**Background**

Grid operators' line crews inspect earth wires by climbing or from helicopters. A maker of line-inspection equipment wants a battery-powered robot for them that hangs from the earth wire, travels along it and films the line in visible and infrared light.

**Goals**

- Run on wires of 8 to 16 mm, at 1 m/s or more on the level, and climb 45°.
- Pass vibration dampers up to 350 mm long that hang 100 mm below the wire, without letting go on a slope.
- Pass under fittings 200 mm above the wire.
- Park on the tower docks: a level strip 500 mm long, 90 mm wide and 12 mm thick, free at one end. Its top is about 240 mm above the wire at that end, past which the wire drops away, and it runs up to 15° off the wire's direction in plan. Roller chain ISO 606 083 is fixed along the middle of its underside, from 150 mm in.
- Work 8 hours on one charge, mostly filming and slow travel.
- Carry a 3 kg tool on an ISO 9409-1-31.5-4-M5 flange.
- On a stop command or lost control signal, stop within 1 m from full speed on the steepest slope, and hold without power.

**Constraints**

- Hanging mass 55 kg at most, tool included; sideways lean under 5°.
- The crew hooks it onto the wire from one side, with nothing taken apart.
- Electrically bonded to the wire while travelling.
- Fits a crate of 900 × 600 × 950 mm inside.
- 48 V supply, IP55, −20 to 50 °C.
- 60 robots a year, at no more than €30,000 each for parts and assembly.
- The maker has a general machine and sheet-metal shop with an assembly hall. It buys castings, mouldings, extrusions, printed parts, springs, coatings, electronics and drive components from the usual suppliers.

The designer's answer:

**Holding on at 45°**

The slope sets the drive. At the limit of 55 kg the robot pulls 55 × 9.81 × sin 45° = 382 N down the wire. The wire carries the same force square to itself, so weight alone would need a friction coefficient of 1. A sharp V-groove would wedge itself tight, but it would also chew the strands. I use two driven wheels with a soft round groove, and under each a roller that squeezes the wire with 500 N. The friction needed drops to 382 / (382 + 1000) = 0.28.

The groove's root is 104 mm across, so each wheel needs 382 × 0.052 / 2 = 9.9 N m. A frameless motor of 0.66 N m through a 20:1 planetary reducer gives 0.66 × 20 × 0.92 = 12 N m. At 220 rpm the robot runs 1.2 m/s. One wheel alone would need 19.8 N m against a peak of 20. A 1 N m power-off brake on each rotor holds 20 N m at the wheel, or 769 N for the pair.

The wire has to come in from one side, so the wheels overhang from columns behind them. The worst load on one wheel comes in a brake stop on 45° with the arms 212 mm apart: the weight, about 210 mm below the wire, pitches up to 191 + 769 × 0.21 / 0.212 = 953 N onto the upper wheel. With the clamp spring at full stroke that makes 953 + 740 = 1,693 N. That acts 53.5 mm from the middle of the front bearing, and a 20 mm axle sees 115 MPa. I choose 42CrMo4. Both axle bearings sit in a fixed spindle, so the reducer carries torque only.

Columns 99 mm behind the wire tip the robot. Two arms of roughly 7 kg give 14 × 9.81 × 0.099 = 13.6 N m. With 46 kg hanging about 210 mm below the wire, that alone is 8° of lean. An electronics box straight under the wire therefore loses. I hang it in front, its middle 155 mm from the wire's plane, to balance columns, motors and rail.

**Dampers, low fittings and the dock**

A clamp has to open for each damper, and the other must stay shut meanwhile. The wings that fend strands off a clamp reach about 100 mm to each side, so a 350 mm damper asks for 550 mm between the arms. A fixed wheelbase of 550 mm would do that, but then the yokes would not both fit on a 500 mm dock. So each arm rides on its own ball screw along a common rail, and the spacing runs from 212 to 616 mm. If one wheel rolls free on the slope, the other arm's slide carries up to 382 N; it is rated at 400 N and has a brake. The clamp lifts use self-locking Tr12×3 screws and drop the roller until 123 mm is free under an 8 mm wire.

The dock needs rollers above the wheels. Each yoke straddles its wheel and carries a waisted roller that runs on top of the strip, with side rollers 92 mm apart for its 90 mm width. Upright, a yoke stands 294 mm above the wire and would hit the 200 mm fittings. So it turns about the wheel's axis; folded outward by 80°, the wheel flange is the highest point, at 144 mm.

To pull the robot along the dock I could add a motor on a yoke. A toothed belt from the right wheel's hub to a ten-tooth sprocket costs less. The chain touches the sprocket from above, so the motor runs backward there. By then the right wheel has left the wire, and the left one pushes until the chain takes over. The robot has to enter right end first.

The dock's 15° asks for a swivel under each arm. The wheel pulls 99 mm beside the swivel's axis: 12 / 0.052 × 0.099 = 23 N m at rated torque, and 38 N m when the brake falls in. A 50 W gearmotor gives 1.4 N m to a 70:1 worm of about 45 % efficiency, so 44 N m. The worm's lead angle of 4.8° should hold it without power. The yokes use the same motor with a 50:1 worm and get 31 N m, more than they need, but one motor type serves four joints.

**Power, stopping and cables**

A 48 V, 14 Ah pack holds 672 Wh, or 84 W for 8 hours. One 24 V release line feeds all four brakes and the drivers' safe-off inputs. The stop button or a lost heartbeat opens it, whatever the rolling wheels feed back into the drive bus. Descents feed a braking resistor, which hangs behind the rail in open air.

Each arm has its own three-axis driver, so a single hybrid cable runs from box to foot. Its free length is 310 mm, and slide and swivel at their ends need 258. A cable chain takes the clamp's force sensor lead. The bond runs from a carbon-filled polyurethane tread through hub and axle to a fibre earthing ring, past the bearings.

**Making sixty a year for €30,000**

Rail and columns share one extruded section, 52 × 60 mm. A robot takes 1.29 m of it, 77 m a year, which justifies one die for both but not one for each; their covers share a second, simpler die. The heads, hubs, plates and forks are milled or turned from 6061; casting patterns for so many different pieces would not pay back. For the same reason the belt and clamp covers, the camera's housings and the antenna's radome are printed in PA12, and not moulded. The box is laser-cut and bent 5052, with milled end walls. Motors, reducers, guides, screws and bearings are bought; the worm sets are cut to order.

The feed screws are built on the bench with nut, carriage and bearings, then lifted into rail and columns. Heads, wheels and yokes follow, then the swivels under the feet. The finished arms go onto the rail, and the box bolts to the rail's bracket last. For service, an arm lifts off its foot, together with its lift drive, once six screws from above and the feed's five leads are undone. Five screws and two antenna leads hold the box's hood. A worn tread is turned off and a new one bonded on.

**Against the brief**

- Speed: met, 1.2 m/s. Climbing 45°: 9.9 of 12 N m, but the drag of squeezed treads and seals has to be measured; above 2.1 N m a wheel, the motors must grow. Grip on wet or icy wire to be tested; under 0.28, both clamps must press harder.
- Wires of 8 to 16 mm: met; both grooves take 16.
- Dampers: length and depth met, with 616 mm of spacing and 123 mm of room (115 under a 16 mm wire). Not letting go on a slope: missed. With one clamp open the friction needed on 45° rises to 382 / 882 = 0.43. That is a weak spot, and so is the wheel's ride over the damper's own clamp. Both to be tested. A wet wire may give less, and the robot would then slide toward whoever works at the tower. So before release the shut clamp must be made to press with 1,000 N while the other is open, which keeps the need at 382 / (382 + 1000) = 0.28; spring, force sensor, lift, tread and the bearings of roller and axle have to be worked out for that load.
- Low fittings: met, 144 mm.
- Dock: with the arms 252 mm apart both yokes take 346 mm of its 500, and the swivels turn 30° (about 20° with both wheels still on a straight wire), so it fits. A self-locking swivel does not yield to the strip, so control must steer it. The change from wire to strip and the load on the side rollers are to be tested.
- 8 hours: to be tested. Electronics and open wheel brakes take about 55 W of the 84, before the drivers' logic and the converter's losses. Whether the other 29 W cover these, travel and a cold or aged pack has to be worked out before release; if not, the pack must grow.
- Tool: met by the flange under the rail's bracket, four M5 on 31.5 mm for 29 N.
- Stopping: 769 − 382 = 387 N on 55 kg would stop it in 0.10 m plus the brakes' delay, if friction reached 0.56 and both wheels pressed alike. Pitching unloads the lower one, so it takes longer. The 1 m allowed needs at least (382 + 40) / 1,382 = 0.31; a wire that gives less calls for stronger clamps. To be tested, as is holding without power.
- Mass: estimated at 43 kg, 46 with the tool; to be weighed. Lean: estimated at 2°; to be tested. Both estimates are for the present section, and rise with the larger one.
- Hooking on from one side: met; the open clamp leaves the front free, with 95 mm between its roller and the wheel's flange.
- Crate: met, 780 × 520 × 830 mm with the camera level and facing forward.
- 48 V: met. Bonding, IP55 and temperature: to be tested.
- Cost: not costed; suppliers' prices and shop hours have to be added up before release. The shared section, the shared worm motor, the belt-driven sprocket and the printed covers serve it.

Two compromises remain, and the first cannot stay. The slide guides have a static safety of only about 1.5 in an emergency stop on 45° with the arms close together, because larger blocks do not fit the section; their play must be checked after such a stop. Guide makers ask for 2 to 3 under shock, and the whole robot hangs from these blocks, so this is missed. The worse block takes 5.6 kN in such a stop and bears 8.2; it would have to bear at least 2 × 5.6 = 11.2 kN. Before release, and before its die and the covers' are cut, the section must therefore grow to take larger ones, which makes rail and columns heavier. Covers, carriages, clamps, saddles, screw supports, rail ends, foot lids and column heads have to be worked out to suit, and then mass, lean and the load on the blocks again. And a fast descent at 45° makes 382 × 1.2 = 458 W, while the resistor sheds about 120 W for good, so the controller slows the descent to 100 W once the battery takes no charge or the resistor's thermal switch opens. Neither the larger section nor the 1,000 N clamp is in the model yet: it still has the 52 × 60 mm section with the smaller blocks, and clamps laid out for 500 N.



design.py (build123d, millimetres) builds the pieces and their assembly, and ends with product, the parts list, where each made piece names the folder of its shop programs. Its other words: bodies: what moves as one, the first standing still; joins: how the copies of a body hold; joints: a tree, each at 0 in the pose drawn; stops: copies that meet at the end of a range; couples: gears, screws, belts and cables; followers: pushed along until they touch; springs: their two ends; cables: drawn only; order: each copy with the way it comes from, and how far; show: about six seconds of the product at work; stands: false if it is held, hung or bolted down; mounted: what a wall, door or bench holds; slings: cloth or cord fast to two bodies; yearly: how many are made in a year; spec: the ratings, loads, sizes and flows of such a product; drives: what moves each axis; tools: tool points with their payload. Part 1 of 6:

FILE: design.py
"""Two-arm inspection robot for the earth wires of power lines.

x runs along the wire, y across it, z up. The wire lies in y = 0; box and camera on one side of it
balance rail, columns and motors on the other. A pair of numbers is a span: from, to.
"""
from contextlib import contextmanager
from functools import cache
from math import asin, atan2, cos, degrees, hypot, pi, radians, sin, tan
from types import SimpleNamespace

from build123d import *


def pair(half):
    return -half, half


def grid(first, second):
    return [(u, v) for u in first for v in second]


def polar(radius, angle, at=(0, 0)):
    return at[0] + radius * cos(radians(angle)), at[1] + radius * sin(radians(angle))


def circle_of(count, pitch_d, start=0, at=(0, 0)):
    return [polar(pitch_d / 2, start + 360 * k / count, at) for k in range(count)]


def middle(span):
    return (span[0] + span[1]) / 2


def size(span):
    return span[1] - span[0]


# ---------------------------------------------------------------- the whole robot
AXLE_Z = 589
ARM_X = 126
ARM_Y = 99  # middle of rail, swivels and columns
RAIL_Z = 89
BOX_AT = (0, -155, 149)  # middle of the box's underside
CAMERA_AT = (30, -170, 38)  # where pan and tilt axes cross
WIRE_D, WIRE_X = 8, (-912, 616)
SLIDE_RANGE, LIFT_RANGE, SWIVEL_RANGE, YOKE_RANGE = (-20, 182), (-88, 47), 30, 110
YOKE_ROOM = 100  # an arm slides out so far before its yoke swings toward the other
LEAD_IN = 0.5
EDGE_ROUND = 0.4  # brushed onto the cut edges of pieces that are too long for the tumbler
SLIP = 0.04  # off the shaft of a pilot that is put in by hand
GRIP = 0.006  # on a shaft where a bearing is pressed on: k5
PRESS = 0.02  # off the hole of a pressed m6 dowel: an undersize reamer

# metric screws: pitch, clearance hole, head, counterbore (ISO 262, ISO 273, ISO 4762)
METRIC = {3: (0.5, 3.4, 5.5, 6.5), 4: (0.7, 4.5, 7, 8), 5: (0.8, 5.5, 8.5, 10), 6: (1, 6.6, 10, 11)}
CLINCH = {3: (4.2, 6.3, 1.5), 4: (5.4, 7.9, 2)}  # hole, body, height
TAPPING_PILOT = 2.3
PLUG_THREAD = 12  # M12 x 1 connectors, IEC 61076-2
# angled plugs on their sockets: thread, body, and where the cable leaves: out of the wall, to the side
SIGNAL_PLUG, MOTOR_PLUG, FEED_PLUG = (PLUG_THREAD, 15, 17, 20), (16, 21, 19, 26), (20, 27, 25, 34)  # M12, M17, M23
PLUG_PLAY = 0.2

# bearings: bore, outside, width (ISO 15)
B688, B6800, B6802, B6002 = (8, 16, 5), (10, 19, 5), (15, 24, 5), (15, 32, 9)
B3904, B6904, B6808, B6809, B7000, B30_8 = (20, 37, 13), (20, 37, 9), (40, 52, 7), (45, 58, 7), (10, 26, 8), (8, 22, 11)
SEAT_688, SEAT_6800, SEAT_6002, SEAT_6809 = (round(sizes[1] - 0.01, 2) for sizes in (B688, B6800, B6002, B6809))  # M7

# ---------------------------------------------------------------- linear module of rail and columns
# x along it, y across, z from the cover's face to the back of the profile
MOD_HALF, MOD_HEIGHT, MOD_WALL, MOD_CEILING = 26, 60, 3, 54
LIP_Z, LIP_Y, PORT_BOSS_Z = (24, 32), 18, 52
SENSOR_GROOVE_Y, SENSOR_GROOVE_DEPTH = (16, 19), 2
PORTS = grid(pair(22), (28, 56))
COVER_HEIGHT, COVER_WALL = 15.5, 2
COVER_SCREW_Y = pair(12)
CORE_HALF, CORE_FLOOR = 17.5, 2  # what passes between the lips and carries the cover
SCREW_Z, SCREW_D, JOURNAL_D, JOURNAL_LONG = 25, 12, 8, 38
PULLEY_SEAT_D = 6  # a feed screw's end, over which its M8x1 lock nut passes
GUIDE_HALF, GUIDE_Z, GUIDE_PITCH = 12, (46, 54), 50  # size 12 wide miniature guide
GUIDE_END_ROOM, COVER_END_ROOM = 1, 0.5  # at each end of a guide or cover that is cut to length and lies between two faces
BLOCK_HALF, BLOCK_Z, BLOCK_HOLE_Y = 20, (40, 50.6), pair(14)
# Guide blocks MGW12C and MGW12H. steel: their length between the end caps; at: their places on the carriage
BLOCK = SimpleNamespace(name="Guide block", long=46, steel=31, holes=grid(pair(7.5), BLOCK_HOLE_Y), at=pair(24.5))
LONG_BLOCK = SimpleNamespace(name="Long guide block", long=60.4, holes=grid(pair(14), BLOCK_HOLE_Y), at=pair(30.5))
CARRIAGE_HALF, CARRIAGE_TOP = 48, BLOCK_Z[0]
TONGUE_Y, TONGUE_Z, TONGUE_HOLE_Y = 36, (16.5, 22.5), 32
# Carriage and nut of each kind. low: the carriage's underside; block_screws: their length; tongue, pitch: half its tongues' length, and their screws;
# nut: body, length; flange: across, high, thick; nut_screws: thread, length, places from the axis
SLIDE = SimpleNamespace(name="Slide", block=LONG_BLOCK, low=8.5, block_screws=35, tongue=36, pitch=pair(28), nut=(22, 28), flange=(28, 28, 6), nut_screws=(3, 12, grid(pair(10), pair(10))), lead=5)
LIFT = SimpleNamespace(name="Lift", block=BLOCK, low=13, block_screws=30, tongue=20, pitch=pair(15), nut=(21, 28), flange=(34, 24, 6), nut_screws=(3, 12, grid(pair(13.5), pair(6))), lead=3)
FEEDS = {"Slide": SLIDE, "Lift": LIFT}
NUT_FLOAT = 1  # on the diameter: the screw, not the bore, centres the nut
SADDLE_SCREWS = grid(SLIDE.pitch, pair(TONGUE_HOLE_Y))
BUFFER, FAR_BUFFER, NEAR_BUFFER = (13, 20), 8, 12  # rings: bore and outside; the length of each far one, and of a slide's near one
BUFFER_PAD, V_RING = (8, 14), (11.6, 18, 4.5, 0.5)  # stops a lift with its wings above the box. The seal VA-12: bore, outside, fitted width, and how far its lip is drawn into the keeper
DRIVE_PLATE = 14  # thickness that carries a fixed bearing or a gearmotor
KEEPER, KEEPER_CIRCLE, LIP_BORE = (29, 14, 2), 28.4, 18  # square, bore, thickness
MOTOR_PILOT, MOTOR_CIRCLE, TAKE_UP, SLOT_PLAY = 22, 31, 1, 0.2  # slots let a motor or fork slide so far each way to tension its belt
LOCK_NUT_LONG, FLAT_DEPTH = 8, 0.5
FLOAT = 0.5  # behind a feed screw's far bearing, for the profile shrinks more than the screw in the cold
PULLEY_3M = (20, 18.3, 23)  # teeth, outside, flanges: HTD 3M
PULLEY_HUB, PULLEY_LONG, BELT_WIDE = (15, 7), 18, 9

RAIL_HALF, RAIL_END_LONG = 370, 20
RAIL_END_HALF, RAIL_END_TOP = 29, 61.5
RAIL_COVER_SCREW = (RAIL_HALF + 14, 9)
GROOVE_ENTRY, GROOVE_ENTRIES = (6, SENSOR_GROOVE_DEPTH), grid(pair(362), (-middle(SENSOR_GROOVE_Y),))
DRAIN_D, DRAINS = 8, grid((-364, -260, -160, -56, 0, 56, 160, 260, 364), pair(18))
RAIL_NOTCH_HALF, RAIL_NOTCH_TOP = 49, 44  # for the belts
SUPPORT_X = (30, 30 + DRIVE_PLATE)
RAIL_GUIDE_X, RAIL_GUIDE_FIRST, RAIL_GUIDE_HOLES = (SUPPORT_X[1] + GUIDE_END_ROOM, RAIL_HALF - GUIDE_END_ROOM), 10, 7
SLIDE_SCREW_LONG = RAIL_HALF - SUPPORT_X[1]  # between its bearings
SLIDE_MOTOR_AT, SLIDE_MOTOR = (-70, 33.4), (40, 125)
SUPPORT_ARM_Y, SUPPORT_ARM_Z, SUPPORT_SCREW_Y = (-92, -30), (11, MOD_HEIGHT), -45
BRACKET_SCREW_Y = pair(11)
BRACKET_HALF, BRACKET_BASE, BRACKET_WALL, BRACKET_HIGH, BRACKET_REAR = 47, 10, 8, 64, 40
BRACKET_BOX_SCREW_Z = (24, 56)
TOOL_Y, TOOL_CIRCLE, TOOL_PILOT, TOOL_PIN = -116, 31.5, (20, 4), (5, 6)  # ISO 9409-1-31.5-4-M5 under the bracket
RESISTOR, RESISTOR_Z, RESISTOR_SCREW_X = (215, 60, 30), -34, pair(95)
SHIELD_THICK, SHIELD_SCREWS = 2, grid(pair(25), (BRACKET_BASE / 2,))

# ---------------------------------------------------------------- worm sets of yokes and swivels
MODULE, WORM_PITCH_D, YOKE_TEETH, SWIVEL_TEETH = 1.5, 18, 50, 70  # one start; the lead angle of 4.8 degrees locks itself
WORM_D, WORM_CUT_HALF, WORM_NECK = WORM_PITCH_D + 2 * MODULE, 15, 13
WORM_HALF, WORM_SPIGOT, WORM_SHIM = 41, 2, (19, 25.9, 0.3)  # half the housing; the shim is picked for 0.02 of end play
WORM_END = WORM_HALF - WORM_SPIGOT
WORM_FLANGE, WORM_SCREWS = (34, 34, 4), [(u - 1, v) for u, v in grid(pair(14), pair(14))]
WORM_SLOT, WORM_MOTOR = (4, 6), (32, 70)
worm_centres = lambda teeth: (MODULE * teeth + WORM_PITCH_D) / 2

# ---------------------------------------------------------------- swivel, in the rail's frame
SADDLE_Z, SADDLE_D, SADDLE_FLOOR, SADDLE_MOAT = (62, 87), 116, 68.5, (94, 66)
RING, RING_Z, RING_LANDS = (35, 95, 15), 69.5, (59, 74)  # crossed-roller ring RU66
RING_INNER_SCREWS, RING_OUTER_SCREWS, RING_SCREW_SUNK = circle_of(8, 45, 22.5), circle_of(8, 83, 22.5), 4.4
SADDLE_LEG, SADDLE_SCREW_SUNK = 9, 3
SWIVEL_WORM_AT, SWIVEL_FACE, SWIVEL_WEB = (-worm_centres(SWIVEL_TEETH), 72), 10, (70, 3)
SWIVEL_SEAL = (100, 112, 5)
TABLE_D, TABLE_Z = 114, (-3.5, 4.5)  # the foot's round flange, from the foot's underside
POST, POST_R, POST_SUNK, STOP_LUG = (6, 16), 63, 12.4, 10  # the foot passes over the posts; only its lug meets them
POST_ANGLE = SWIVEL_RANGE + degrees(asin((STOP_LUG + POST[0]) / 2 / POST_R))
POSTS = [polar(POST_R, 90 + angle) for angle in pair(POST_ANGLE)]

# ---------------------------------------------------------------- foot, side housing and column
FOOT_Z, FOOT_X, FOOT_HALF, FOOT_HIGH, FOOT_FLOOR, FOOT_WALL = 180, (-36, 114), 33, 33, 5, 4
FOOT_PLUG, SIGHT_HOLE, SIGHT_THREAD = (58, 19), (54, 16), 16
FOOT_DRAIN_D, FLOOR_DRAINS, WALL_DRAIN = 4.5, [(101, 3), (66, 22)], (-17, 8)
# Thread, length, places. All go in from above, beside the column and on the ledge: the arm lifts off its foot with lid, belt, motor and driver
LID_SCREWS = [(4, 20, grid(pair(32), pair(27))), (3, 16, grid((111,), pair(6)))]
FOOT_DOWEL, FOOT_DOWELS = (4, 10), [(-31, 0), (92, 24)]
LID_THICK = 10
COLUMN_Z = FOOT_Z + FOOT_HIGH + LID_THICK
COLUMN_LONG = 275
COLUMN_FRONT = ARM_Y - MOD_HEIGHT / 2
LID_BOSS = DRIVE_PLATE - LID_THICK
LIFT_SCREW_Y = SCREW_Z - MOD_HEIGHT / 2
LIFT_MOTOR_AT, LIFT_MOTOR = (62.4, 4), (36, 100)
LID_CABLE_SLOT = (47, 77), (-26.5, -16.5)  # passes the plugs of the feed
COLUMN_GUIDE_X, COLUMN_GUIDE_FIRST, COLUMN_GUIDE_HOLES = (10, 260), 25, 5
COLUMN_COVER_X, COLUMN_COVER_SCREW_X = (COVER_END_ROOM, COLUMN_LONG - COVER_END_ROOM), (8.5, 270)
COLUMN_SLOT, COLUMN_SLOT_DEPTH = ((48, 62), (53, 57)), 2
LIFT_CARRIAGE_Z = 379
GUARD_X, GUARD_FRONT, GUARD_THICK, GUARD_SCREWS, GUARD_EYE = (224, COLUMN_LONG), -6, 3, grid((229, 252), (28,)), (262, -1.5)
LIFT_CARRIAGE_X, LIMIT_EARLY = LIFT_CARRIAGE_Z - COLUMN_Z, 1.5  # the sensors see the steel of the guide blocks so far before each buffer
LIMIT_SENSORS = [(LIFT_CARRIAGE_X + end + way * (BLOCK.at[1] + BLOCK.steel / 2 - LIMIT_EARLY), 44) for end, way in zip(LIFT_RANGE, (-1, 1))]
SENSOR_THREAD, SENSOR_GAP, SENSOR_NOTCH = (5, 0.5), 0.7, 12  # in the left wall: the blocks' flanks pass at the gap, and the guide lies 8 further off
SENSOR_LONG = MOD_HALF - BLOCK_HALF - SENSOR_GAP
TAB_THICK, TAB_SCREWS = 2, grid((12,), (37, 47))
DUCT, DUCT_X = (260, 48, 14), 139
DUCT_SCREWS, DUCT_FLOOR, DUCT_WINDOW = grid(pair(80), (0,)), 3, (70, 16)
HOUSING_X, HOUSING, HOUSING_WALL, HOUSING_HIGH = 73, (70, 60), 2, 173
HOUSING_SCREW_X, HOUSING_LIP, HOUSING_SEAL = pair(14), 8, 1
HOUSING_Z = (HOUSING_SEAL, HOUSING_HIGH - HOUSING_SEAL)
HOUSING_LAMP_Z = 136
HOUSING_VENT_Z = 60
HOUSING_PLUGS = [(154, MOTOR_PLUG), (131, MOTOR_PLUG), (111, SIGNAL_PLUG)]  # wheel, yoke, sensors
CAP_THICK, CAP_THREAD, CAP_PLUG_AT, CAP_POSTS = 4, 6, (25, 13), grid((25,), (-19, -4))
DRIVER_X, DRIVER_HALF, DRIVER_HIGH = (83, 104), 21, 118  # its sockets are reached from the cap, and the housing lifts off over it
DRIVER_SCREWS, DRIVER_SOCKETS = grid((middle(DRIVER_X),), pair(12)), grid(pair(5), (-15, -5, 5, 15))

# ---------------------------------------------------------------- column head, from the wheel's middle
DRUM_D, DRUM_BORE, DRUM_CIRCLE = 98, 80, 89
DRUM_SCREWS = [polar(DRUM_CIRCLE / 2, angle) for angle in (30, -50, -130, 150)]  # none near the worm; as a turned piece sees them
HEAD_Y, HEAD_WALL_Y = (58, 92), 68
HEAD_FOOT = COLUMN_Z + COLUMN_LONG - AXLE_Z
HEAD_PLATE, HEAD_BOSS, NECK_HALF, HEAD_LUG = 30, 10, MOD_HALF + GUARD_THICK, (5, 19)
LIFT_SCREW_LONG = COLUMN_LONG - HEAD_BOSS - LID_BOSS  # between its bearings
NECK_HOLES = grid((97, 108, 130), (-74,))
PAD_X, PAD_TOP = DRUM_D / 2, 32
ARM_CAMERA_AT, ARM_CAMERA_SCREWS = (86, 17), grid((80,), (8, 26))
HOOD_D, HOOD_LONG, HOOD_FLOOR, ARM_CAMERA_D = 46, 47, 6, 32
ARM_CAMERA_SCREW_X, HOOD_SHELF, HOOD_CUT = 15, 8, 10
WORM_AT = (76, -worm_centres(YOKE_TEETH))
WORM_WHEEL_Y, WORM_HUB_D, WORM_PILOT_D, YOKE_CIRCLE = (70, 82), 65, 50, 57
YOKE_SEAL = (WORM_HUB_D, 75, 5)
STOP_R, STOP_PIN, STOP_GROOVE = 43, (6, 14), (7, 4.5)
SPINDLE_NOSE, SPINDLE_FLANGE, SPINDLE_END = 42, (92, 98), 100
AXLE_SEAL, EARTH_RING, EARTH_RING_Y = (25, 33, 4), (24, 37.05, 6), 63.5
AXLE_D, AXLE_Y, AXLE_BEARING_Y, AXLE_SLOT = 20, (-18, 90), (47, 73), (6, 7)
KEY, KEY_Y, KEY_SEAT = 6, (-12, 20), 3.5  # DIN 6885 A 6 x 6 x 32
REDUCER_D, REDUCER_Y, REDUCER_CIRCLE, REDUCER_FLANGE = 60, (90, 116), 68, (76, 4)
STATOR, STATOR_Y = (70, 44), (119, 132)
MOTOR_STEP_Y, MOTOR_END, MOTOR_END_D = 130, 141, 78
ROTOR_BEARING_Y, ROTOR_SHAFT_Y, ROTOR_SEAT_D = 134, (106, 163), 12
BRAKE_D, BRAKE_LONG, BRAKE_CIRCLE = 40, 21, 33
MOTOR_CAP, MOTOR_CAP_END, MOTOR_CAP_SCREWS, MOTOR_PLUG_R = (68, 54), 190, circle_of(3, 61, 90), 10
MOTOR_CAP_STEP, MOTOR_CAP_TAIL, MOTOR_CAP_WALL = 165, (54, 48), 4
MOTOR_LEAD_R = 23.8

# ---------------------------------------------------------------- wheel
WHEEL_D, WHEEL_HALF, RIM_THICK, RIM_BORE = 176, 37, 4.5, 152
CONE_TOP_D = 158
TREAD_ROOT_D, TREAD_D, TREAD_SEAT, TREAD_HALF, TREAD_SIPES = 104, 116, 84, 15, 16
TREAD_SQUEEZE, TREAD_SINK = 0.15, 0.1  # by each dish; by the wire, under the robot's weight
TREAD_BOND = 0.1  # line of flexible, carbon-filled epoxy on the primed seats of hub and dishes
DISH_RING_D, DISH_GROOVE, DISH_FLOOR, DISH_VALLEY = 96, (52, 78), 9, (107, 18.5)
DISH_STEP = (88, 18)
DISH_RIB, DISH_RIBS, DISH_FILLET, DISH_CIRCLE = 3, 4, 3, 66
HUB_D, HUB_Y, HUB_WEB, HUB_KEY_FROM = 44, (-51, 38), (TREAD_SEAT - SLIP, 4), -20
HUB_CAP, HUB_CAP_CIRCLE = (44, 5), 33.5
HUB_CAP_SCREWS = circle_of(6, HUB_CAP_CIRCLE, 30) + circle_of(2, HUB_CAP_CIRCLE)

# ---------------------------------------------------------------- yokes, from the wheel's middle
PLATE_Y, PLATE_HALF, PLATE_TOP, PLATE_RING_D = (48, 55), 19, 130, 70
FRONT_RING_THICK, YOKE_END_PLAY = 13.5, 0.3
PLATE_SCREWS, PLATE_SPARE_HOLES, PLATE_SMALL_HOLES = grid(pair(14), (102, 123)), grid(pair(12.5), (39, 71)), grid(pair(7), (98, 127))
PLATE_UPPER_HOLES = grid(pair(12.5), (110,))
FORK_LEDGE = PLATE_TOP + TAKE_UP + 0.2
FORK_FOOT, FORK_HALF, FORK_INSIDE, FORK_TOP = 97, 62, 47, 191
GUIDE_ROLLER_Z, GUIDE_ROLLER = 156, (30, 20)
BLOCK_SCREWS = grid(pair(14), (170, 185.5))
TOP_ROLLER_Z, TOP_ROLLER_D, TOP_ROLLER_HALF, TOP_SHAFT_HALF, TOP_COLLAR = 211, 54, 46, 73, (19, 1.5)
ROLLER_BLOCK_Y, ROLLER_BLOCK_R, ROLLER_BLOCK_FOOT, TOP_BEARING_Y = (49, 69), 21.5, 161, 57
EARS_Z, EAR_R, SIDE_ROLLER_AT, SIDE_ROLLER_D, SIDE_PIN = ((161, 166), (193, 198)), 6, (37, 56), 20, (6, 40)
STAR_Z, STAR_D, STAR_TEETH, STAR_THICK, STAR_HUB = 145, 44, 10, 4, (20, 12)
STAR_PITCH, STAR_SEAT_R, STAR_FLANK = 12.7, 4, 35  # for roller chain ISO 606 083
STAR_SHAFT_D, STAR_COLLAR = 12, (15, 10)
PULLEY_5M, PULLEY_5M_Y, DRIVE_STUB_D = (24, 37.1, 42), (-86, -74), 16  # HTD 5M; the belt runs outside the fork's screws
TRAY_Y, LONG_COVER_Y, LONG_COVER_R, LONG_COVER_Z = (-73, -70), (-89.5, -70), 30.5, (0, 147.5)
LONG_COVER_SCREWS = grid(pair(25), (90, 135))
SHELL, GROOVE_DEPTH, GROOVE_ANGLE = 2.4, 0.6, 57  # printed covers and their slanted grooves

# ---------------------------------------------------------------- clamp, from its roller's middle
CLAMP_Z = 476.5
CLAMP_ROLLER, CLAMP_GROOVE = (34, 31, 18), (4.3, 25)  # flanges, root and width; the root's radius, and the flanks' slope
LUG_Y, LUG_R, FORK_BASE_HALF, FORK_BASE_Z = (10, 18), 9, 26, (-29, -20)
ROLLER_PIN_HEAD = (13, 2)
ROD_X, ROD, BUSH = pair(19), (8, 50), (10, 25)
# wire, outside, coils, free, fitted: 32 N/mm from 290 N. The lift reaches 500 N on the thinnest wire, and 7 of the stroke are left for thick places
PRESS_STROKE, SPRING = 14, (3.5, 22, 7.5, 61, 52)
LOAD_WASHER, SHOULDER_LONG, SPRING_POCKET, LEAD_SLOT = (22, 8), 70, 23, 6
CLAMP_HALF, CLAMP_Y, CLAMP_TOP, CLAMP_BOTTOM, CLAMP_LEG, CLAMP_ARCH = 46, (-13, 22.5), -13, -102, 10, -78
CLAMP_TAB_Y, CLAMP_TAB_TOP, CLAMP_SCREWS = 35, -66, grid((28.5,), (-90, -75.5))
CLAMP_COVER, CLAMP_COVER_Y, CLAMP_COVER_TOP = (103, 110), (-23, -13), 1
CLAMP_COVER_SCREWS = grid(pair(34), (-60, -51))
CHEEK_THICK, CLAMP_SIDE_SLOT = 8, ((-2, 9), (-74.5, -69.5), 2)  # y, z, depth
WING_ROOT, WING_ANGLE, WING_SLOPE, WING_DROP, WING_THICK, WING_Y = (60, CLAMP_TOP), 27, 81, 16, 3, (-12, 22)
WING_SCREW_DOWN, WING_SCREW_Y = 6, (-6, 5, 16)
CHAIN_BRACKET = (17, 2, 10)
CHAIN_HALF, CHAIN_THICK, CHAIN_BEND_Z, CHAIN_ENDS_Z, CHAIN_PITCH = 8, 11, -152.5, (-72, 10), 14

# ---------------------------------------------------------------- box, from the middle of its underside
BOX_HALF, BOX_DEEP, BOX_HIGH, SHEET = 279, 119, 135, 1.5
BEVEL_FROM, FRONT_BEVEL, TOP_BEVEL, MITRE = 279.5, (45, 6.5), (60, 9), 5
HOOD_GAP, HOOD_LIP, TRAY_LIP = 1, 20, 20
FRONT_SCREWS = grid(pair(209), (12,))
REAR_SCREWS = grid((-209, 0, 209), (122,))
REAR_GASKET_Y, REAR_GASKET_WIDE = (BOX_DEEP, BOX_DEEP + 1.4 * HOOD_GAP), 15  # flush with the tray's edge
WALL_X, WALL_STEP, WALL_PLATE, WALL_RIM = (268, 286), 11, 4, 6
WALL_FLOOR_SCREW_Y, WALL_REAR_SCREW_Z, WALL_SCREW_X, END_GASKET_X = (-90, 0, 90), (35, 100), 274, 276
END_HOUSING_Y, END_HOUSING_Z, END_HOUSING_HIGH = (-92, 54), (11, 88), 14
END_HOUSING_SCREWS = grid((-86, 48), (17, 82))
LUG_AT, VENT_AT, PORT_Z = (93, 23), (87, 67), 102
PORT_SOCKETS, TOOL_PLUG_Y, SERVICE_PLUG_Y = ((-22, 8), (4, 10), (29, 10)), 60, 91
STOP_BUTTON, POWER_BUTTON, CHARGE_SOCKET = grid((80, 44, -22), (PORT_Z,))  # in the left wall
BREATHER = (VENT_AT[0], VENT_AT[1] + 10)
PANEL, PANEL_Z, PANEL_CORNER, PANEL_BLEND = (192, 107, 25), 73.5, 10, 3
PANEL_SCREWS = grid(pair(86), (PANEL_Z - 43, PANEL_Z + 43))
ANTENNA_SCREWS, ANTENNA_LEAD = grid(pair(50), (PANEL_Z,)), (0, PANEL_Z + 20)
GNSS_AT, GNSS = (242, -58), (60, 12)
GNSS_SCREWS = grid(pair(26), pair(26))
BADGE_AT, BADGE = (0, 13), (46, 8)
RIB_X, RIB_THICK, RIB_HIGH = pair(40), 10, 66.5
RIB_FLOOR_SCREW_Y, KEEL_SCREW_Y, DECK_SCREW_Y = 100, (-100, 70), pair(80)
KEEL_X, KEEL_Y, KEEL_THICK, KEEL_NUT_X = (-60, 120), (-127, 85), 6, 108
CAMERA_HOLE = (CAMERA_AT[0], CAMERA_AT[1] - BOX_AT[1])
CAMERA_HOLE_D, LEAD_HOLE = 25, 10
DECK_X, DECK_HALF, DECK_SPACERS = (-48, 260), 105, grid((252,), (-35, 95))
DECK_CABLE_HOLES = [(12, -15), (70, -25), (70, 95)]
BOARD_AT, BOARD_X, BOARD_Y, BOARD_THICK = (165, 40), pair(75), (-66, 45), 1.6
BOARD_HOLES, STANDOFF_HIGH = grid(pair(69), (-60, 39)), 8
MAIN_FUSE_AT, FUSE_PEG = (-62, 16), 2.4
# plugs in the rear wall
ARM_PLUGS, SLIDE_PLUGS, SWIVEL_PLUGS, RESISTOR_PLUG = grid(pair(240), (98,)), grid(pair(190), (26,)), grid(pair(250), (48,)), (-22, 90)
FEED_LOOP = 310  # free length of each arm's feed; with slide and swivel at their ends it needs 258
REAR_HOLES = [(FEED_PLUG[0] + PLUG_PLAY, ARM_PLUGS), (MOTOR_PLUG[0] + PLUG_PLAY, SLIDE_PLUGS + SWIVEL_PLUGS), (SIGNAL_PLUG[0] + PLUG_PLAY, [RESISTOR_PLUG])]
# bought units in the box: middle, size, screws from the middle
FLOOR_UNITS = {
    "Battery": ((-157, -38), (210, 140, 78), grid(pair(85), pair(55))),
    "Computer": ((186, -50), (116, 110, 50), grid(pair(45), pair(45))),
    "Rail driver": ((155, 55), (70, 70, 36), grid((15,), pair(25))),
    "Radio": ((-100, 70), (64, 50, 24), grid(pair(22), (0,))),
    "Brake chopper": ((-198, 62), (60, 34, 20), grid(pair(22), (0,))),
}
DECK_UNITS = {
    "Contactor": ((0, 55), (40, 54, 48), grid((0,), pair(19))),
    "Inclinometer": ((0, -70), (44, 44, 22), grid((0,), pair(15))),
    "Converter": ((115, -73), (110, 54, 25), grid(pair(45), (0,))),
    "Receiver": ((215, -76), (64, 48, 20), grid(pair(22), (0,))),
}
# sockets of the power board
SOCKETS = {"battery": (-62, -4), "contactor": (-40, 24), "left arm": (-14, 37), "right arm": (7, 37), "rail": (28, 37), "chopper": (49, 37),
           "converter": (-48, -34), "coil": (-14, -36), "stop": (2, -36), "heartbeat": (50, -36),
           "brake supply": (-53, -55), "second stop": (-26, -55), "left release": (24, -55), "right release": (38, -55), "rail release": (52, -55)}

# ---------------------------------------------------------------- camera, from where its axes cross
NECK, NECK_Z, NECK_FLOOR, NECK_SCREWS = (80, 12), (52, 105), 59, grid(pair(32), pair(32))
BODY, BODY_Z, BODY_TOP, BODY_INSIDE = (96, 90), (-33, 39), (80, 51), (82, 84)
BODY_COVER_SCREWS, BODY_COVER_THICK, BODY_VENT = grid(pair(37), pair(37)), 5, (-20, 0)
ACTUATOR, ACTUATOR_OUT, ACTUATOR_BORE, ACTUATOR_CIRCLE, OUTPUT_CIRCLE = (56, 36), (34, 8), 16, 48, 27
OUTPUT_SEAL = (34, 41, 4)
TILT_TUBE, TILT_HUB, TUBE_NOTCH = (15, 9), (34, 4, 21), (4.5, 1.1)
HEAD_X, HEAD_LONG, HEAD_HALF = (53, 127), (-62, 48), 38
HEAD_PLATE_Y, HEAD_PLATE_HALF, HEAD_PLATE_THICK = (-52, 36), 29, 8
SHELL_SCREW_Y, CORE_SCREWS = (-18, 22), grid((-42, -30), (-20,))
FACE_Y, FACE, LENS_Z, WINDOW_D = (-61, -59.5), (70, 72), 8, 40
LAMPS, LAMP_D, WIPER_AT, WIPER_D, WIPER_LONG, WIPER_RANGE = grid(pair(14), (-24,)), 12, (-24, 23), 12, 50, 95
WIPER_SHAFT_D, WIPER_RING, BLADE_PRESS = 4, 1, 0.4
WIPER_DRIVE_LONG, WIPER_DRIVER_AT, WIPER_DRIVER = 36, (2, -22.5), (32, 20, 12)
WIPER_DRIVER_SCREWS = circle_of(2, 28, 0, WIPER_DRIVER_AT)
SLIP_RING_CIRCLE, CORE_FOOT = 26, 7.5


# ================================================================ features, used inside a BuildPart
ADD, CUT, KEEP = Mode.ADD, Mode.SUBTRACT, Mode.INTERSECT
WAYS = {"+x": (1, 0, 0), "-x": (-1, 0, 0), "+y": (0, 1, 0), "-y": (0, -1, 0), "+z": (0, 0, 1), "-z": (0, 0, -1)}


def spots(way, level, points=((0, 0),)):
    """Places on the face at level that looks along way. A point gives the other two coordinates, in the order x, y, z."""
    k = "xyz".index(way[1])
    return [Location(Plane((*p[:k], level, *p[k:]), x_dir=(0, 1, 0) if k == 0 else (1, 0, 0), z_dir=WAYS[way])) for p in points]


def outline(corners):
    """A sketch through corners (u, v) or (u, v, radius)."""
    with BuildSketch() as sketch:
        Polygon(*[c[:2] for c in corners], align=None)
        for radius in sorted({c[2] for c in corners if len(c) > 2}):
            wanted = [Vector(*c[:2]) for c in corners if c[2:] == (radius,)]
            fillet([v for v in sketch.vertices() if any((v.center() - w).length < 1e-4 for w in wanted)], radius)
    return sketch.sketch


def both_sides(half):
    """Corners of one half, followed by their mirror image."""
    return half + [(-c[0], *c[1:]) for c in reversed(half)]


def pad(u, v, radius=0):
    """A rectangle over two spans."""
    with BuildSketch() as sketch:
        with Locations((middle(u), middle(v))):
            RectangleRounded(abs(size(u)), abs(size(v)), radius) if radius else Rectangle(abs(size(u)), abs(size(v)))
    return sketch.sketch


def discs(d, points=((0, 0),)):
    with BuildSketch() as sketch:
        with Locations(*points):
            Circle(d / 2)
    return sketch.sketch


def stadium(radius, low, high):
    """An upright slot whose arcs are centred at low and high."""
    with BuildSketch() as sketch:
        with Locations((0, (low + high) / 2)):
            SlotCenterToCenter(high - low, 2 * radius, rotation=90)
    return sketch.sketch


def slots(wide, points, turn=0):
    """Holes drawn out by TAKE_UP each way."""
    with BuildSketch() as sketch:
        with Locations(*points):
            SlotCenterToCenter(2 * TAKE_UP, wide, rotation=turn)
    return sketch.sketch


def prism(axis, sketch, span, mode=ADD):
    """Extrudes a sketch along an axis, over a span. It is drawn in the other two coordinates."""
    low, high = sorted(span)
    plane = {"x": Plane.YZ.offset(low), "y": Plane.XZ.offset(-high), "z": Plane.XY.offset(low)}[axis]
    extrude(plane * sketch, amount=high - low, dir=plane.z_dir, mode=mode)


def block(x, y, z, mode=ADD):
    prism("z", pad(x, y), z, mode)


def section(steps):
    """Half the section of a turned piece: (diameter, z), with a chamfer as third or a radius as fourth size."""
    corners = []
    for k, (d, z, *edge) in enumerate(steps):
        if len(edge) == 1:
            for other in steps[k - 1], steps[(k + 1) % len(steps)]:
                du, dv = (other[0] - d) / 2, other[1] - z
                corners.append((d / 2 + du * edge[0] / hypot(du, dv), z + dv * edge[0] / hypot(du, dv)))
        else:
            corners.append((d / 2, z, *edge[1:]))
    return outline(corners)


def turned(*steps, mode=ADD):
    revolve(Plane.XZ * section(steps), Axis.Z, mode=mode)


@cache
def cutter(*steps):
    with BuildPart() as part:
        turned((0, 0), *steps, (0, steps[-1][1]))
    return part.part


def sink(places, *steps):
    """Holes of one shape: (diameter, z) from the mouth down."""
    tool = cutter(*steps)
    with Locations(*places):
        add(tool, mode=CUT)


def drill(places, d, depth):
    sink(places, (d, 0), (d, -depth))


def clear(places, m, depth):
    drill(places, METRIC[m][1], depth)


def tap(places, m, depth):
    """A blind thread, drilled three pitches deeper."""
    pitch = METRIC[m][0]
    sink(places, (m, 0), (m, -depth), (m - pitch, -depth), (m - pitch, -depth - 3 * pitch))


def tap_through(places, m, depth):
    drill(places, m, depth)


def counterbore(places, m, sunk, depth):
    _, hole, _, wide = METRIC[m]
    sink(places, (wide, 0), (wide, -sunk), (hole, -sunk), (hole, -depth))


def countersink(places, m, depth):
    hole, head = METRIC[m][1], 2.24 * m
    sink(places, (head, 0), (hole, (hole - head) / 2), (hole, -depth))


def seat(places, d, depth):
    """A reamed or bored seat with its lead-in."""
    sink(places, (d + 2 * LEAD_IN, 0), (d, -LEAD_IN), (d, -depth))


def fillet_at(edges, points, radius):
    """Rounds the edges whose middles lie at the points."""
    fillet([min(edges, key=lambda edge: (edge.center() - Vector(p)).length) for p in points], radius)


def rim_of(sheet):
    """The outline of a bent sheet on both skins: the edges at which a skin meets a cut face."""
    def square(edge):
        first, second = (face.normal_at(edge @ 0.5) for face in sheet.faces() if edge in face.edges())
        return abs(first.dot(second)) < 0.5

    return [edge for edge in sheet.edges() if abs(edge.length - SHEET) > 0.001 and square(edge)]


def grooves(within, pitch, wide):
    """The slanted grooves of a cover, inside a sketch."""
    box = within.bounding_box()
    count = int(box.diagonal / pitch / 2)
    with BuildSketch() as sketch:
        with Locations(*[polar(k * pitch, GROOVE_ANGLE + 90, (box.center().X, box.center().Y)) for k in range(-count, count + 1)]):
            Rectangle(box.diagonal, wide, rotation=GROOVE_ANGLE)
        add(within, mode=KEEP)
    return Sketch([face for face in sketch.faces() if face.area > 8 * wide])


def flange(root, along, angle, thick, shape):
    """A flange bent at an inside radius of one thickness. The root plane lies on the inner face where the bend starts:
    its x runs along the bend, its z into it. shape: the flat beyond the bend."""
    axis = Axis(root.from_local_coords((0, 0, thick)), root.x_dir)
    revolve(root * (Plane.XZ * pad(along, (-thick, 0))), axis, angle)
    beyond = root.location * Pos(0, 0, thick) * Rot(angle, 0, 0) * Pos(0, 0, -thick)
    extrude(beyond * shape, amount=thick, dir=-Plane(beyond).z_dir)


def belt_loop(first, second, inside, thick):
    """The outline of a belt round two like pulleys."""
    du, dv = second[0] - first[0], second[1] - first[1]
    with BuildSketch() as sketch:
        with Locations((first[0] + du / 2, first[1] + dv / 2)):
            SlotCenterToCenter(hypot(du, dv), inside + 2 * thick, rotation=degrees(atan2(dv, du)))
            SlotCenterToCenter(hypot(du, dv), inside, rotation=degrees(atan2(dv, du)), mode=CUT)
    return sketch.sketch


def hexagon(across_flats):
    with BuildSketch() as sketch:
        RegularPolygon(across_flats / 2, 6, major_radius=False)
    return sketch.sketch


# ================================================================ linear module
def module_section():
    inner, groove = MOD_HALF - MOD_WALL, MOD_HEIGHT - SENSOR_GROOVE_DEPTH
    return outline(both_sides([
        (SENSOR_GROOVE_Y[0], MOD_HEIGHT, 0.5), (SENSOR_GROOVE_Y[0], groove, 0.5), (SENSOR_GROOVE_Y[1], groove, 0.5), (SENSOR_GROOVE_Y[1], MOD_HEIGHT, 0.5),
        (MOD_HALF, MOD_HEIGHT, 1.5), (MOD_HALF, LIP_Z[0], 0.5), (LIP_Y, LIP_Z[0], 0.5), (LIP_Y, LIP_Z[1], 0.5), (inner, LIP_Z[1], 0.5),
        (inner, PORT_BOSS_Z, 0.5), (LIP_Y, PORT_BOSS_Z, 0.5), (LIP_Y, MOD_CEILING, 0.5)]))


def cover_section():
    inner = MOD_HALF - COVER_WALL
    return outline(both_sides([(MOD_HALF, 0, 1), (MOD_HALF, COVER_HEIGHT, 0.5), (inner, COVER_HEIGHT, 0.5), (inner, COVER_WALL, 0.5)]))


def guide_holes(start, first, count):
    return [(start + first + k * GUIDE_PITCH, 0) for k in range(count)]


RAIL_GUIDE_SCREWS = guide_holes(RAIL_GUIDE_X[0], RAIL_GUIDE_FIRST, RAIL_GUIDE_HOLES)
COLUMN_GUIDE_SCREWS = guide_holes(COLUMN_GUIDE_X[0], COLUMN_GUIDE_FIRST, COLUMN_GUIDE_HOLES)
SUPPORT_MIDDLES = pair(middle(SUPPORT_X))


@cache
def make_rail_profile():
    with BuildPart() as part:
        prism("x", module_section(), pair(RAIL_HALF))
        prism("y", pad(pair(RAIL_NOTCH_HALF), (0, RAIL_NOTCH_TOP), 5), (-MOD_HALF, 1 - LIP_Y), CUT)
        tap(spots("+x", RAIL_HALF, PORTS) + spots("-x", -RAIL_HALF, PORTS), 4, 12)
        back = MOD_HEIGHT - MOD_CEILING
        tap_through(spots("+z", MOD_HEIGHT, [(side * x, y) for side in (-1, 1) for x, y in RAIL_GUIDE_SCREWS]), 4, back)
        clear(spots("+z", MOD_HEIGHT, grid(SUPPORT_MIDDLES, BRACKET_SCREW_Y)), 5, back)
        drill(spots("+z", MOD_HEIGHT, GROOVE_ENTRIES), *GROOVE_ENTRY)
    return part.part


@cache
def make_rail_cover():
    with BuildPart() as part:
        prism("x", cover_section(), pair(RAIL_HALF + RAIL_END_LONG))
        fillet(part.faces().filter_by(Plane.YZ).edges(), EDGE_ROUND)
        ends = grid(pair(RAIL_COVER_SCREW[0]), RAIL_COVER_SCREW[1:])
        countersink(spots("-y", -MOD_HALF, ends) + spots("+y", MOD_HALF, ends), 3, COVER_WALL)
        clear(spots("-z", 0, grid(SUPPORT_MIDDLES, (0,))), 3, COVER_WALL)
        seat(spots("-z", 0, DRAINS), DRAIN_D, COVER_WALL)
    return part.part


@cache
def make_rail_end():
    with BuildPart() as part:
        inner = MOD_HALF - COVER_WALL
        prism("x", outline(both_sides([(inner, CORE_FLOOR, 1), (inner, COVER_HEIGHT + 2, 4), (RAIL_END_HALF, LIP_Z[0] - 1, 1), (RAIL_END_HALF, RAIL_END_TOP, 1)])), (0, RAIL_END_LONG))
        counterbore(spots("+x", RAIL_END_LONG, PORTS), 4, 5, RAIL_END_LONG)
        seat(spots("-x", 0, [(0, SCREW_Z)]), B688[1], B688[2] + FLOAT)
        drill(spots("-x", 0, [(0, SCREW_Z)]), 13, 14)
        sides = [(RAIL_COVER_SCREW[0] - RAIL_HALF, RAIL_COVER_SCREW[1])]
        tap(spots("-y", -inner, sides) + spots("+y", inner, sides), 3, 7)
    return part.part


def nut_screws(feed):
    return [(y, SCREW_Z + z) for y, z in feed.nut_screws[2]]


def carriage_screws(feed):
    return [(x + u, v) for x in feed.block.at for u, v in feed.block.holes]


@cache
def make_carriage(kind):
    """The slide's long tongues carry the arm's tilting moment."""
    feed = FEEDS[kind]
    with BuildPart() as part:
        block(pair(CARRIAGE_HALF), pair(CORE_HALF), (feed.low, CARRIAGE_TOP))
        block(pair(feed.tongue), pair(TONGUE_Y), TONGUE_Z)
        roots = [(x, y, middle(TONGUE_Z)) for x, y in grid(pair(feed.tongue), pair(CORE_HALF))]
        fillet_at(part.edges().filter_by(Axis.Z), roots, 4.5)
        end = spots("+x", CARRIAGE_HALF, [(0, SCREW_Z)])
        drill(end, SCREW_D + 2, 2 * CARRIAGE_HALF)
        drill(end, feed.nut[0] + NUT_FLOAT, feed.nut[1] + 1)
        m, long, _ = feed.nut_screws
        tap(spots("+x", CARRIAGE_HALF, nut_screws(feed)), m, long - feed.flange[2] + 1.5)
        clear(spots("+z", CARRIAGE_TOP, carriage_screws(feed)), 3, CARRIAGE_TOP - feed.low)
        clear(spots("+z", TONGUE_Z[1], grid(feed.pitch, pair(TONGUE_HOLE_Y))), 4, size(TONGUE_Z))
    return part.part


def drive_seats(axis, level, screw, motor):
    """In a plate of DRIVE_PLATE: the screw's fixed bearing with its keeper screws, and slots for the gearmotor's pilot and screws."""
    face, behind = spots("+" + axis, level, [screw]), level - DRIVE_PLATE
    drill(face, LIP_BORE, DRIVE_PLATE)
    seat(face, B30_8[1], B30_8[2])
    tap(spots("+" + axis, level, circle_of(2, KEEPER_CIRCLE, 45, screw)), 4, 7.5)
    prism(axis, slots(MOTOR_PILOT, [motor]), (level - 3, level), CUT)
    drill(spots("+" + axis, level, [motor]), JOURNAL_D + 2 * TAKE_UP + 2, DRIVE_PLATE)
    _, hole, _, wide = METRIC[3]
    prism(axis, slots(hole + SLOT_PLAY, circle_of(4, MOTOR_CIRCLE, 0, motor)), (behind, level), CUT)
    prism(axis, slots(wide, circle_of(4, MOTOR_CIRCLE, 0, motor)), (behind, behind + 3), CUT)


@cache
def make_bearing_keeper():
    """Clamps the outer ring of a feed screw's fixed bearing."""
    with BuildPart() as part:
        side, bore, thick = KEEPER
        prism("z", pad(pair(side / 2), pair(side / 2), 4), (0, thick))
        drill(spots("+z", thick), bore, thick)
        clear(spots("+z", thick, circle_of(2, KEEPER_CIRCLE, 45)), 4, thick)
    return part.part


@cache
def make_screw_support(side):
    """Closes the middle of the rail and reaches out to the slide motor. x = 0 is the face that looks toward the arm."""
    with BuildPart() as part:
        (front, neck), (low, high) = SUPPORT_ARM_Y, SUPPORT_ARM_Z
        under, over = COVER_HEIGHT + 1.5, RAIL_NOTCH_TOP - 1
        prism("x", outline([
            (CORE_HALF, CORE_FLOOR, 1), (CORE_HALF, MOD_CEILING, 1), (-CORE_HALF, MOD_CEILING, 1), (-CORE_HALF, over, 3.5), (neck, over, 3.5), (neck, high, 1),
            (front, high, 1), (front, low, 1), (neck, low, 1), (neck - 1, under, 3.5), (-CORE_HALF, under, 3.5), (-CORE_HALF, CORE_FLOOR, 1)]), (-DRIVE_PLATE, 0))
        drive_seats("x", 0, (0, SCREW_Z), SLIDE_MOTOR_AT)
        x = -DRIVE_PLATE / 2
        tap(spots("+z", MOD_CEILING, grid((x,), BRACKET_SCREW_Y)) + spots("+z", high, [(x, SUPPORT_SCREW_Y)]), 5, 11.5)
        tap(spots("-z", CORE_FLOOR, [(x, 0)]) + spots("-z", low, [(x, SUPPORT_SCREW_Y)]), 3, 7)
        if side < 0:
            mirror(about=Plane.YZ, mode=Mode.REPLACE)
    return part.part


@cache
def make_belt_guard():
    """Under the two slide belts."""
    with BuildPart() as part:
        (front, neck), (low, high) = SUPPORT_ARM_Y, SUPPORT_ARM_Z
        outside = front - 0.4 - SHELL
        prism("x", outline([(neck + 2, low), (neck + 2, low - SHELL), (outside, low - SHELL, 2), (outside, high - 0.4), (front - 0.4, high - 0.4), (front - 0.4, low)]), pair(SUPPORT_X[1]))
        clear(spots("-z", low - SHELL, grid(SUPPORT_MIDDLES, (SUPPORT_SCREW_Y,))), 3, SHELL)
    return part.part


BRACKET_FRONT = BOX_AT[1] + BOX_DEEP - ARM_Y
BRACKET_BOX_SCREWS = grid(RIB_X, BRACKET_BOX_SCREW_Z)


@cache
def make_rail_bracket():
    """Joins the box to the middle of the rail's back, and has the tool flange 17 in front of the wire's plane."""
    with BuildPart() as part:
        wall = BRACKET_FRONT + BRACKET_WALL
        foot = [(BRACKET_FRONT, BRACKET_HIGH), (BRACKET_FRONT, 0), (BRACKET_REAR, 0), (BRACKET_REAR, BRACKET_BASE)]
        prism("x", outline(foot + [(wall, BRACKET_BASE, 6.5), (wall, BRACKET_HIGH)]), pair(BRACKET_HALF))
        prism("x", outline(foot + [(0, BRACKET_BASE, 8), (wall, BRACKET_HIGH)]), pair(4))
        clear(spots("+z", BRACKET_BASE, grid(SUPPORT_MIDDLES, (*BRACKET_SCREW_Y, SUPPORT_SCREW_Y))), 5, BRACKET_BASE)
        clear(spots("-y", BRACKET_FRONT, BRACKET_BOX_SCREWS), 5, BRACKET_WALL)
        tap(spots("+y", BRACKET_REAR, SHIELD_SCREWS), 4, 9.5)
        seat(spots("-z", 0, [(0, TOOL_Y)]), *TOOL_PILOT)
        tap(spots("-z", 0, circle_of(4, TOOL_CIRCLE, 45, (0, TOOL_Y))), 5, 6)
        drill(spots("-z", 0, [(TOOL_CIRCLE / 2, TOOL_Y)]), *TOOL_PIN)
    return part.part


RESISTOR_SCREWS = grid(RESISTOR_SCREW_X, (RESISTOR_Z,))


@cache
def make_heat_shield():
    """Holds the braking resistor in the open air behind the rail."""
    with BuildPart() as part:
        long, (low, high) = RESISTOR[0] / 2, (RESISTOR_Z + z for z in pair(RESISTOR[1] / 2))
        prism("z", outline(both_sides([(long, low, 3), (long, high, 3), (35, high, 3), (35, BRACKET_BASE, 3)])), (0, SHIELD_THICK))
        clear(spots("+z", SHIELD_THICK, SHIELD_SCREWS + RESISTOR_SCREWS), 4, SHIELD_THICK)
    return part.part


def worm_screws(at):
    return [(at[0] + y, at[1] + z) for y, z in WORM_SCREWS]

@cache
def make_saddle():
    """Straddles the rail, and houses the swivel's bearing, worm wheel and worm."""
    with BuildPart() as part:
        (low, top), (y, z), (moat, moat_floor) = SADDLE_Z, SWIVEL_WORM_AT, SADDLE_MOAT
        across, high = (side / 2 for side in WORM_FLANGE[:2])
        front = y - 1 - across
        with BuildSketch(mode=Mode.PRIVATE) as plan:
            Circle(SADDLE_D / 2)
            add(discs(POST[0] + 8, POSTS))
            add(pad(pair(WORM_HALF), (front, 0)))
            fillet(plan.vertices().filter_by(lambda v: v.Y > front + 1 and abs(hypot(v.X, v.Y) - SADDLE_D / 2) < 0.01 and abs(v.Y) > 1), 8.5)
        prism("z", plan.sketch, SADDLE_Z)
        block(pair(WORM_HALF), (front, SADDLE_LEG / 2 - TONGUE_HOLE_Y), (z - high, z + high))
        for leg in pair(TONGUE_HOLE_Y):
            prism("z", pad(pair(SLIDE.tongue), [leg + v for v in pair(SADDLE_LEG / 2)], 1), (TONGUE_Z[1], low))
        prism("z", discs(SADDLE_D), (top, z + high), CUT)
        pilot = RING[0] - SLIP
        turned((0, top), (SWIVEL_SEAL[1], top), (SWIVEL_SEAL[1], moat_floor), (moat, moat_floor), (moat, SADDLE_FLOOR), (RING_LANDS[0] - 1, SADDLE_FLOOR), (RING_LANDS[0] - 1, RING_Z),
               (pilot, RING_Z), (pilot, RING_Z + 2), (0, RING_Z + 2), mode=CUT)
        counterbore(spots("-z", low, RING_INNER_SCREWS), 4, SADDLE_SCREW_SUNK, RING_Z - low)
        seat(spots("+z", top, POSTS), POST[0] - PRESS, top - low)
        ends = lambda points: spots("+x", WORM_HALF, points) + spots("-x", -WORM_HALF, points)
        drill(ends([SWIVEL_WORM_AT])[:1], WORM_D + 1, 2 * WORM_HALF)
        seat(ends([SWIVEL_WORM_AT]), B7000[1], WORM_SPIGOT + B7000[2] + 1)
        tap(ends(worm_screws(SWIVEL_WORM_AT)), 3, 5)
        tap(spots("-z", TONGUE_Z[1], SADDLE_SCREWS), 4, 12)
    return part.part


# ================================================================ foot, side housing and column
@cache
def make_foot(side):
    """Turns on the swivel. A wall parts the lift's belt, whose room is drained, from the room where the feed comes in."""
    with BuildPart() as part:
        (under, over), (bore, web), body = TABLE_Z, SWIVEL_WEB, pad(FOOT_X, pair(FOOT_HALF), 1.5)
        prism("z", body, (0, FOOT_HIGH))
        with BuildSketch(mode=Mode.PRIVATE) as table:
            Circle(TABLE_D / 2)
            add(stadium(STOP_LUG / 2, 0, POST_R))
            fillet(table.vertices().filter_by(lambda v: 1 < v.Y < TABLE_D / 2), 4.5)
        with BuildSketch(mode=Mode.PRIVATE) as blended:
            add([table.sketch, body])
            fillet(blended.vertices().filter_by(lambda v: abs(abs(v.Y) - FOOT_HALF) < 0.01 and v.X < TABLE_D / 2), 8.5)
        prism("z", table.sketch, (under, 0))
        prism("z", blended.sketch, (0, over))
        prism("z", discs(bore - SLIP), (under - web + 0.5, under))
        prism("z", discs(bore - 8), (under - web, 0), CUT)
        wide, narrow = FOOT_HALF - FOOT_WALL, 21
        belt_room = [(-25, -narrow, 5.5), (24, -narrow, 5.5), (34, -12, 2), (107, -12, 5.5), (107, 18, 5.5), (86, 18, 2), (84, wide, 5.5), (40, wide, 5.5), (38, narrow, 2), (26, narrow, 2), (24, wide, 5.5), (-25, wide, 5.5)]
        prism("z", outline(belt_room), (FOOT_FLOOR, FOOT_HIGH), CUT)
        prism("z", pad((42, 99), (-wide, -14), 5.5), (FOOT_FLOOR, FOOT_HIGH), CUT)
        walled = [(x, y) for x, y in RING_OUTER_SCREWS if x > 30 and y < 0]
        tap(spots("-z", under, walled), 4, 8)
        tap_through(spots("-z", under, [at for at in RING_OUTER_SCREWS if at not in walled]), 4, FOOT_FLOOR - under)
        for m, long, points in LID_SCREWS:
            tap(spots("+z", FOOT_HIGH, points), m, long - LID_THICK + 2)
        drill(spots("+z", FOOT_HIGH, FOOT_DOWELS), FOOT_DOWEL[0] - PRESS, FOOT_DOWEL[1] - 4)
        tap_through(spots("-y", -FOOT_HALF, [FOOT_PLUG]), FEED_PLUG[0], FOOT_WALL)
        tap_through(spots("+y", FOOT_HALF, [SIGHT_HOLE]), SIGHT_THREAD, FOOT_WALL)
        drill(spots("-z", 0, FLOOR_DRAINS) + spots("+y", FOOT_HALF, [WALL_DRAIN]), FOOT_DRAIN_D, FOOT_FLOOR)
        if side < 0:
            mirror(about=Plane.YZ, mode=Mode.REPLACE)
    return part.part


COLUMN_PORTS = [(y, z - MOD_HEIGHT / 2) for y, z in PORTS]
HOUSING_INSIDE = [side / 2 - HOUSING_WALL - 0.2 for side in HOUSING]


@cache
def make_foot_lid(side):
    """Carries the column, the lift's fixed bearing, its motor and the side housing."""
    with BuildPart() as part:
        prism("z", pad(FOOT_X, pair(FOOT_HALF), 1.5), (-LID_THICK, 0))
        front = CORE_FLOOR - MOD_HEIGHT / 2
        prism("z", pad(pair(CORE_HALF), (front, 14), 1), (0, LID_BOSS))
        prism("z", pad(pair(CORE_HALF), (front, front + 5.5), 1), (LID_BOSS, 13))
        long, deep = HOUSING_INSIDE
        prism("z", pad((HOUSING_X - long, HOUSING_X + long), pair(deep), 2), (0, LID_BOSS))
        prism("z", pad((HOUSING_X - 19, HOUSING_X + 19), (deep - 5, deep), 1), (LID_BOSS, HOUSING_LIP + 4))
        drive_seats("z", LID_BOSS, (0, LIFT_SCREW_Y), LIFT_MOTOR_AT)
        counterbore(spots("-z", -LID_THICK, COLUMN_PORTS), 4, 4.5, LID_THICK)
        for m, _, points in LID_SCREWS:
            clear(spots("+z", 0, points), m, LID_THICK)
        seat(spots("-z", -LID_THICK, FOOT_DOWELS), FOOT_DOWEL[0] + 0.2, 5)
        counterbore(spots("-z", -LID_THICK, DRIVER_SCREWS), 3, 3, DRIVE_PLATE)
        prism("z", pad(*LID_CABLE_SLOT, 4.5), (-LID_THICK, LID_BOSS), CUT)
        tap_through(spots("-y", front, grid(COVER_SCREW_Y, COLUMN_COVER_SCREW_X[:1])), 3, 5.5)
        tap_through(spots("+y", deep, [(HOUSING_X + x, HOUSING_LIP) for x in HOUSING_SCREW_X]), 3, 5)
        if side < 0:
            mirror(about=Plane.YZ, mode=Mode.REPLACE)
    return part.part


HOUSING_SCREWS = grid(HOUSING_SCREW_X, (HOUSING_LIP, HOUSING_HIGH - 4))


@cache
def make_side_housing():
    with BuildPart() as part:
        long, deep = (side / 2 for side in HOUSING)
        prism("z", pad(pair(long), pair(deep), 3), HOUSING_Z)
        prism("z", pad(pair(long - HOUSING_WALL), pair(deep - HOUSING_WALL), 1), HOUSING_Z, CUT)
        clear(spots("+y", deep, HOUSING_SCREWS), 3, HOUSING_WALL)
        for z, plug in HOUSING_PLUGS:
            drill(spots("+y", deep, [(0, z)]), plug[0] + PLUG_PLAY, HOUSING_WALL)
        drill(spots("+y", deep, [(0, HOUSING_VENT_Z)]), PLUG_THREAD + PLUG_PLAY, HOUSING_WALL)
        drill(spots("-y", -deep, [(0, HOUSING_LAMP_Z)]), 5, HOUSING_WALL)
    return part.part


@cache
def make_housing_cap():
    with BuildPart() as part:
        prism("z", pad(pair(HOUSING[0] / 2), pair(HOUSING[1] / 2), 3), (0, CAP_THICK))
        long, deep = HOUSING_INSIDE
        prism("z", pad(pair(long), pair(deep), 2), (-HOUSING_LIP, 0))
        prism("z", pad((4 - long, long + 10), pair(deep - 5), 5.5), (-HOUSING_LIP, CAP_THICK - CAP_THREAD), CUT)
        tap_through(spots("+z", CAP_THICK, [CAP_PLUG_AT]), PLUG_THREAD, CAP_THREAD)
        tap_through(spots("+z", CAP_THICK, CAP_POSTS), 6, CAP_THREAD)
        tap_through(spots("+y", deep, grid(HOUSING_SCREW_X, (-4,))), 3, 5)
    return part.part


@cache
def make_column_profile():
    with BuildPart() as part:
        prism("x", module_section(), (0, COLUMN_LONG))
        tap(spots("+x", COLUMN_LONG, PORTS) + spots("-x", 0, PORTS), 4, 14)
        tap_through(spots("+z", MOD_HEIGHT, COLUMN_GUIDE_SCREWS), 4, MOD_HEIGHT - MOD_CEILING)
        tap_through(spots("+y", MOD_HALF, GUARD_SCREWS) + spots("-y", -MOD_HALF, GUARD_SCREWS), 3, MOD_HALF - LIP_Y)
        tap_through(spots("-y", -MOD_HALF, LIMIT_SENSORS), SENSOR_THREAD[0], MOD_WALL)
        tap_through(spots("+y", MOD_HALF, TAB_SCREWS), 3, MOD_WALL)
        prism("y", pad(*COLUMN_SLOT, 1.9), (MOD_HALF - COLUMN_SLOT_DEPTH, MOD_HALF), CUT)
        tap_through(spots("+z", MOD_HEIGHT, [(DUCT_X + x, y) for x, y in DUCT_SCREWS]), 3, MOD_HEIGHT - MOD_CEILING)
    return part.part


@cache
def make_column_cover():
    with BuildPart() as part:
        prism("x", cover_section(), COLUMN_COVER_X)
        clear(spots("-z", 0, grid(COLUMN_COVER_SCREW_X, COVER_SCREW_Y)), 3, COVER_WALL)
    return part.part


@cache
def make_cable_duct():
    """Covers the leads on a column's back; its window looks toward the side housing."""
    with BuildPart() as part:
        (long, wide, high), (window, deep) = DUCT, DUCT_WINDOW
        half = wide / 2
        prism("x", outline(both_sides([(half, high, 5), (half, 0), (half - SHELL, 0), (half - SHELL, high - SHELL, 5 - SHELL)])), pair(long / 2))
        prism("z", discs(11, DUCT_SCREWS), (0, high - SHELL))
        counterbore(spots("+z", high, DUCT_SCREWS), 3, high - DUCT_FLOOR, high)
        prism("z", pad(pair(window / 2), (half - deep, wide), 5), (0, high), CUT)
    return part.part


@cache
def make_slot_guard(side):
    """Closes the top of the column's slot and stands forward beside the chain. The left one is notched for the upper limit sensor and its lead."""
    with BuildPart() as part:
        prism("z", pad(GUARD_X, (GUARD_FRONT, MOD_HEIGHT), 1), (0, GUARD_THICK))
        clear(spots("+z", GUARD_THICK, GUARD_SCREWS), 3, GUARD_THICK)
        drill(spots("+z", GUARD_THICK, [GUARD_EYE]), 3, GUARD_THICK)
        if side < 0:
            x, z = LIMIT_SENSORS[1]
            prism("z", Pos(x, 0) * stadium(SENSOR_NOTCH / 2, z, MOD_HEIGHT), (0, GUARD_THICK), CUT)
    return part.part
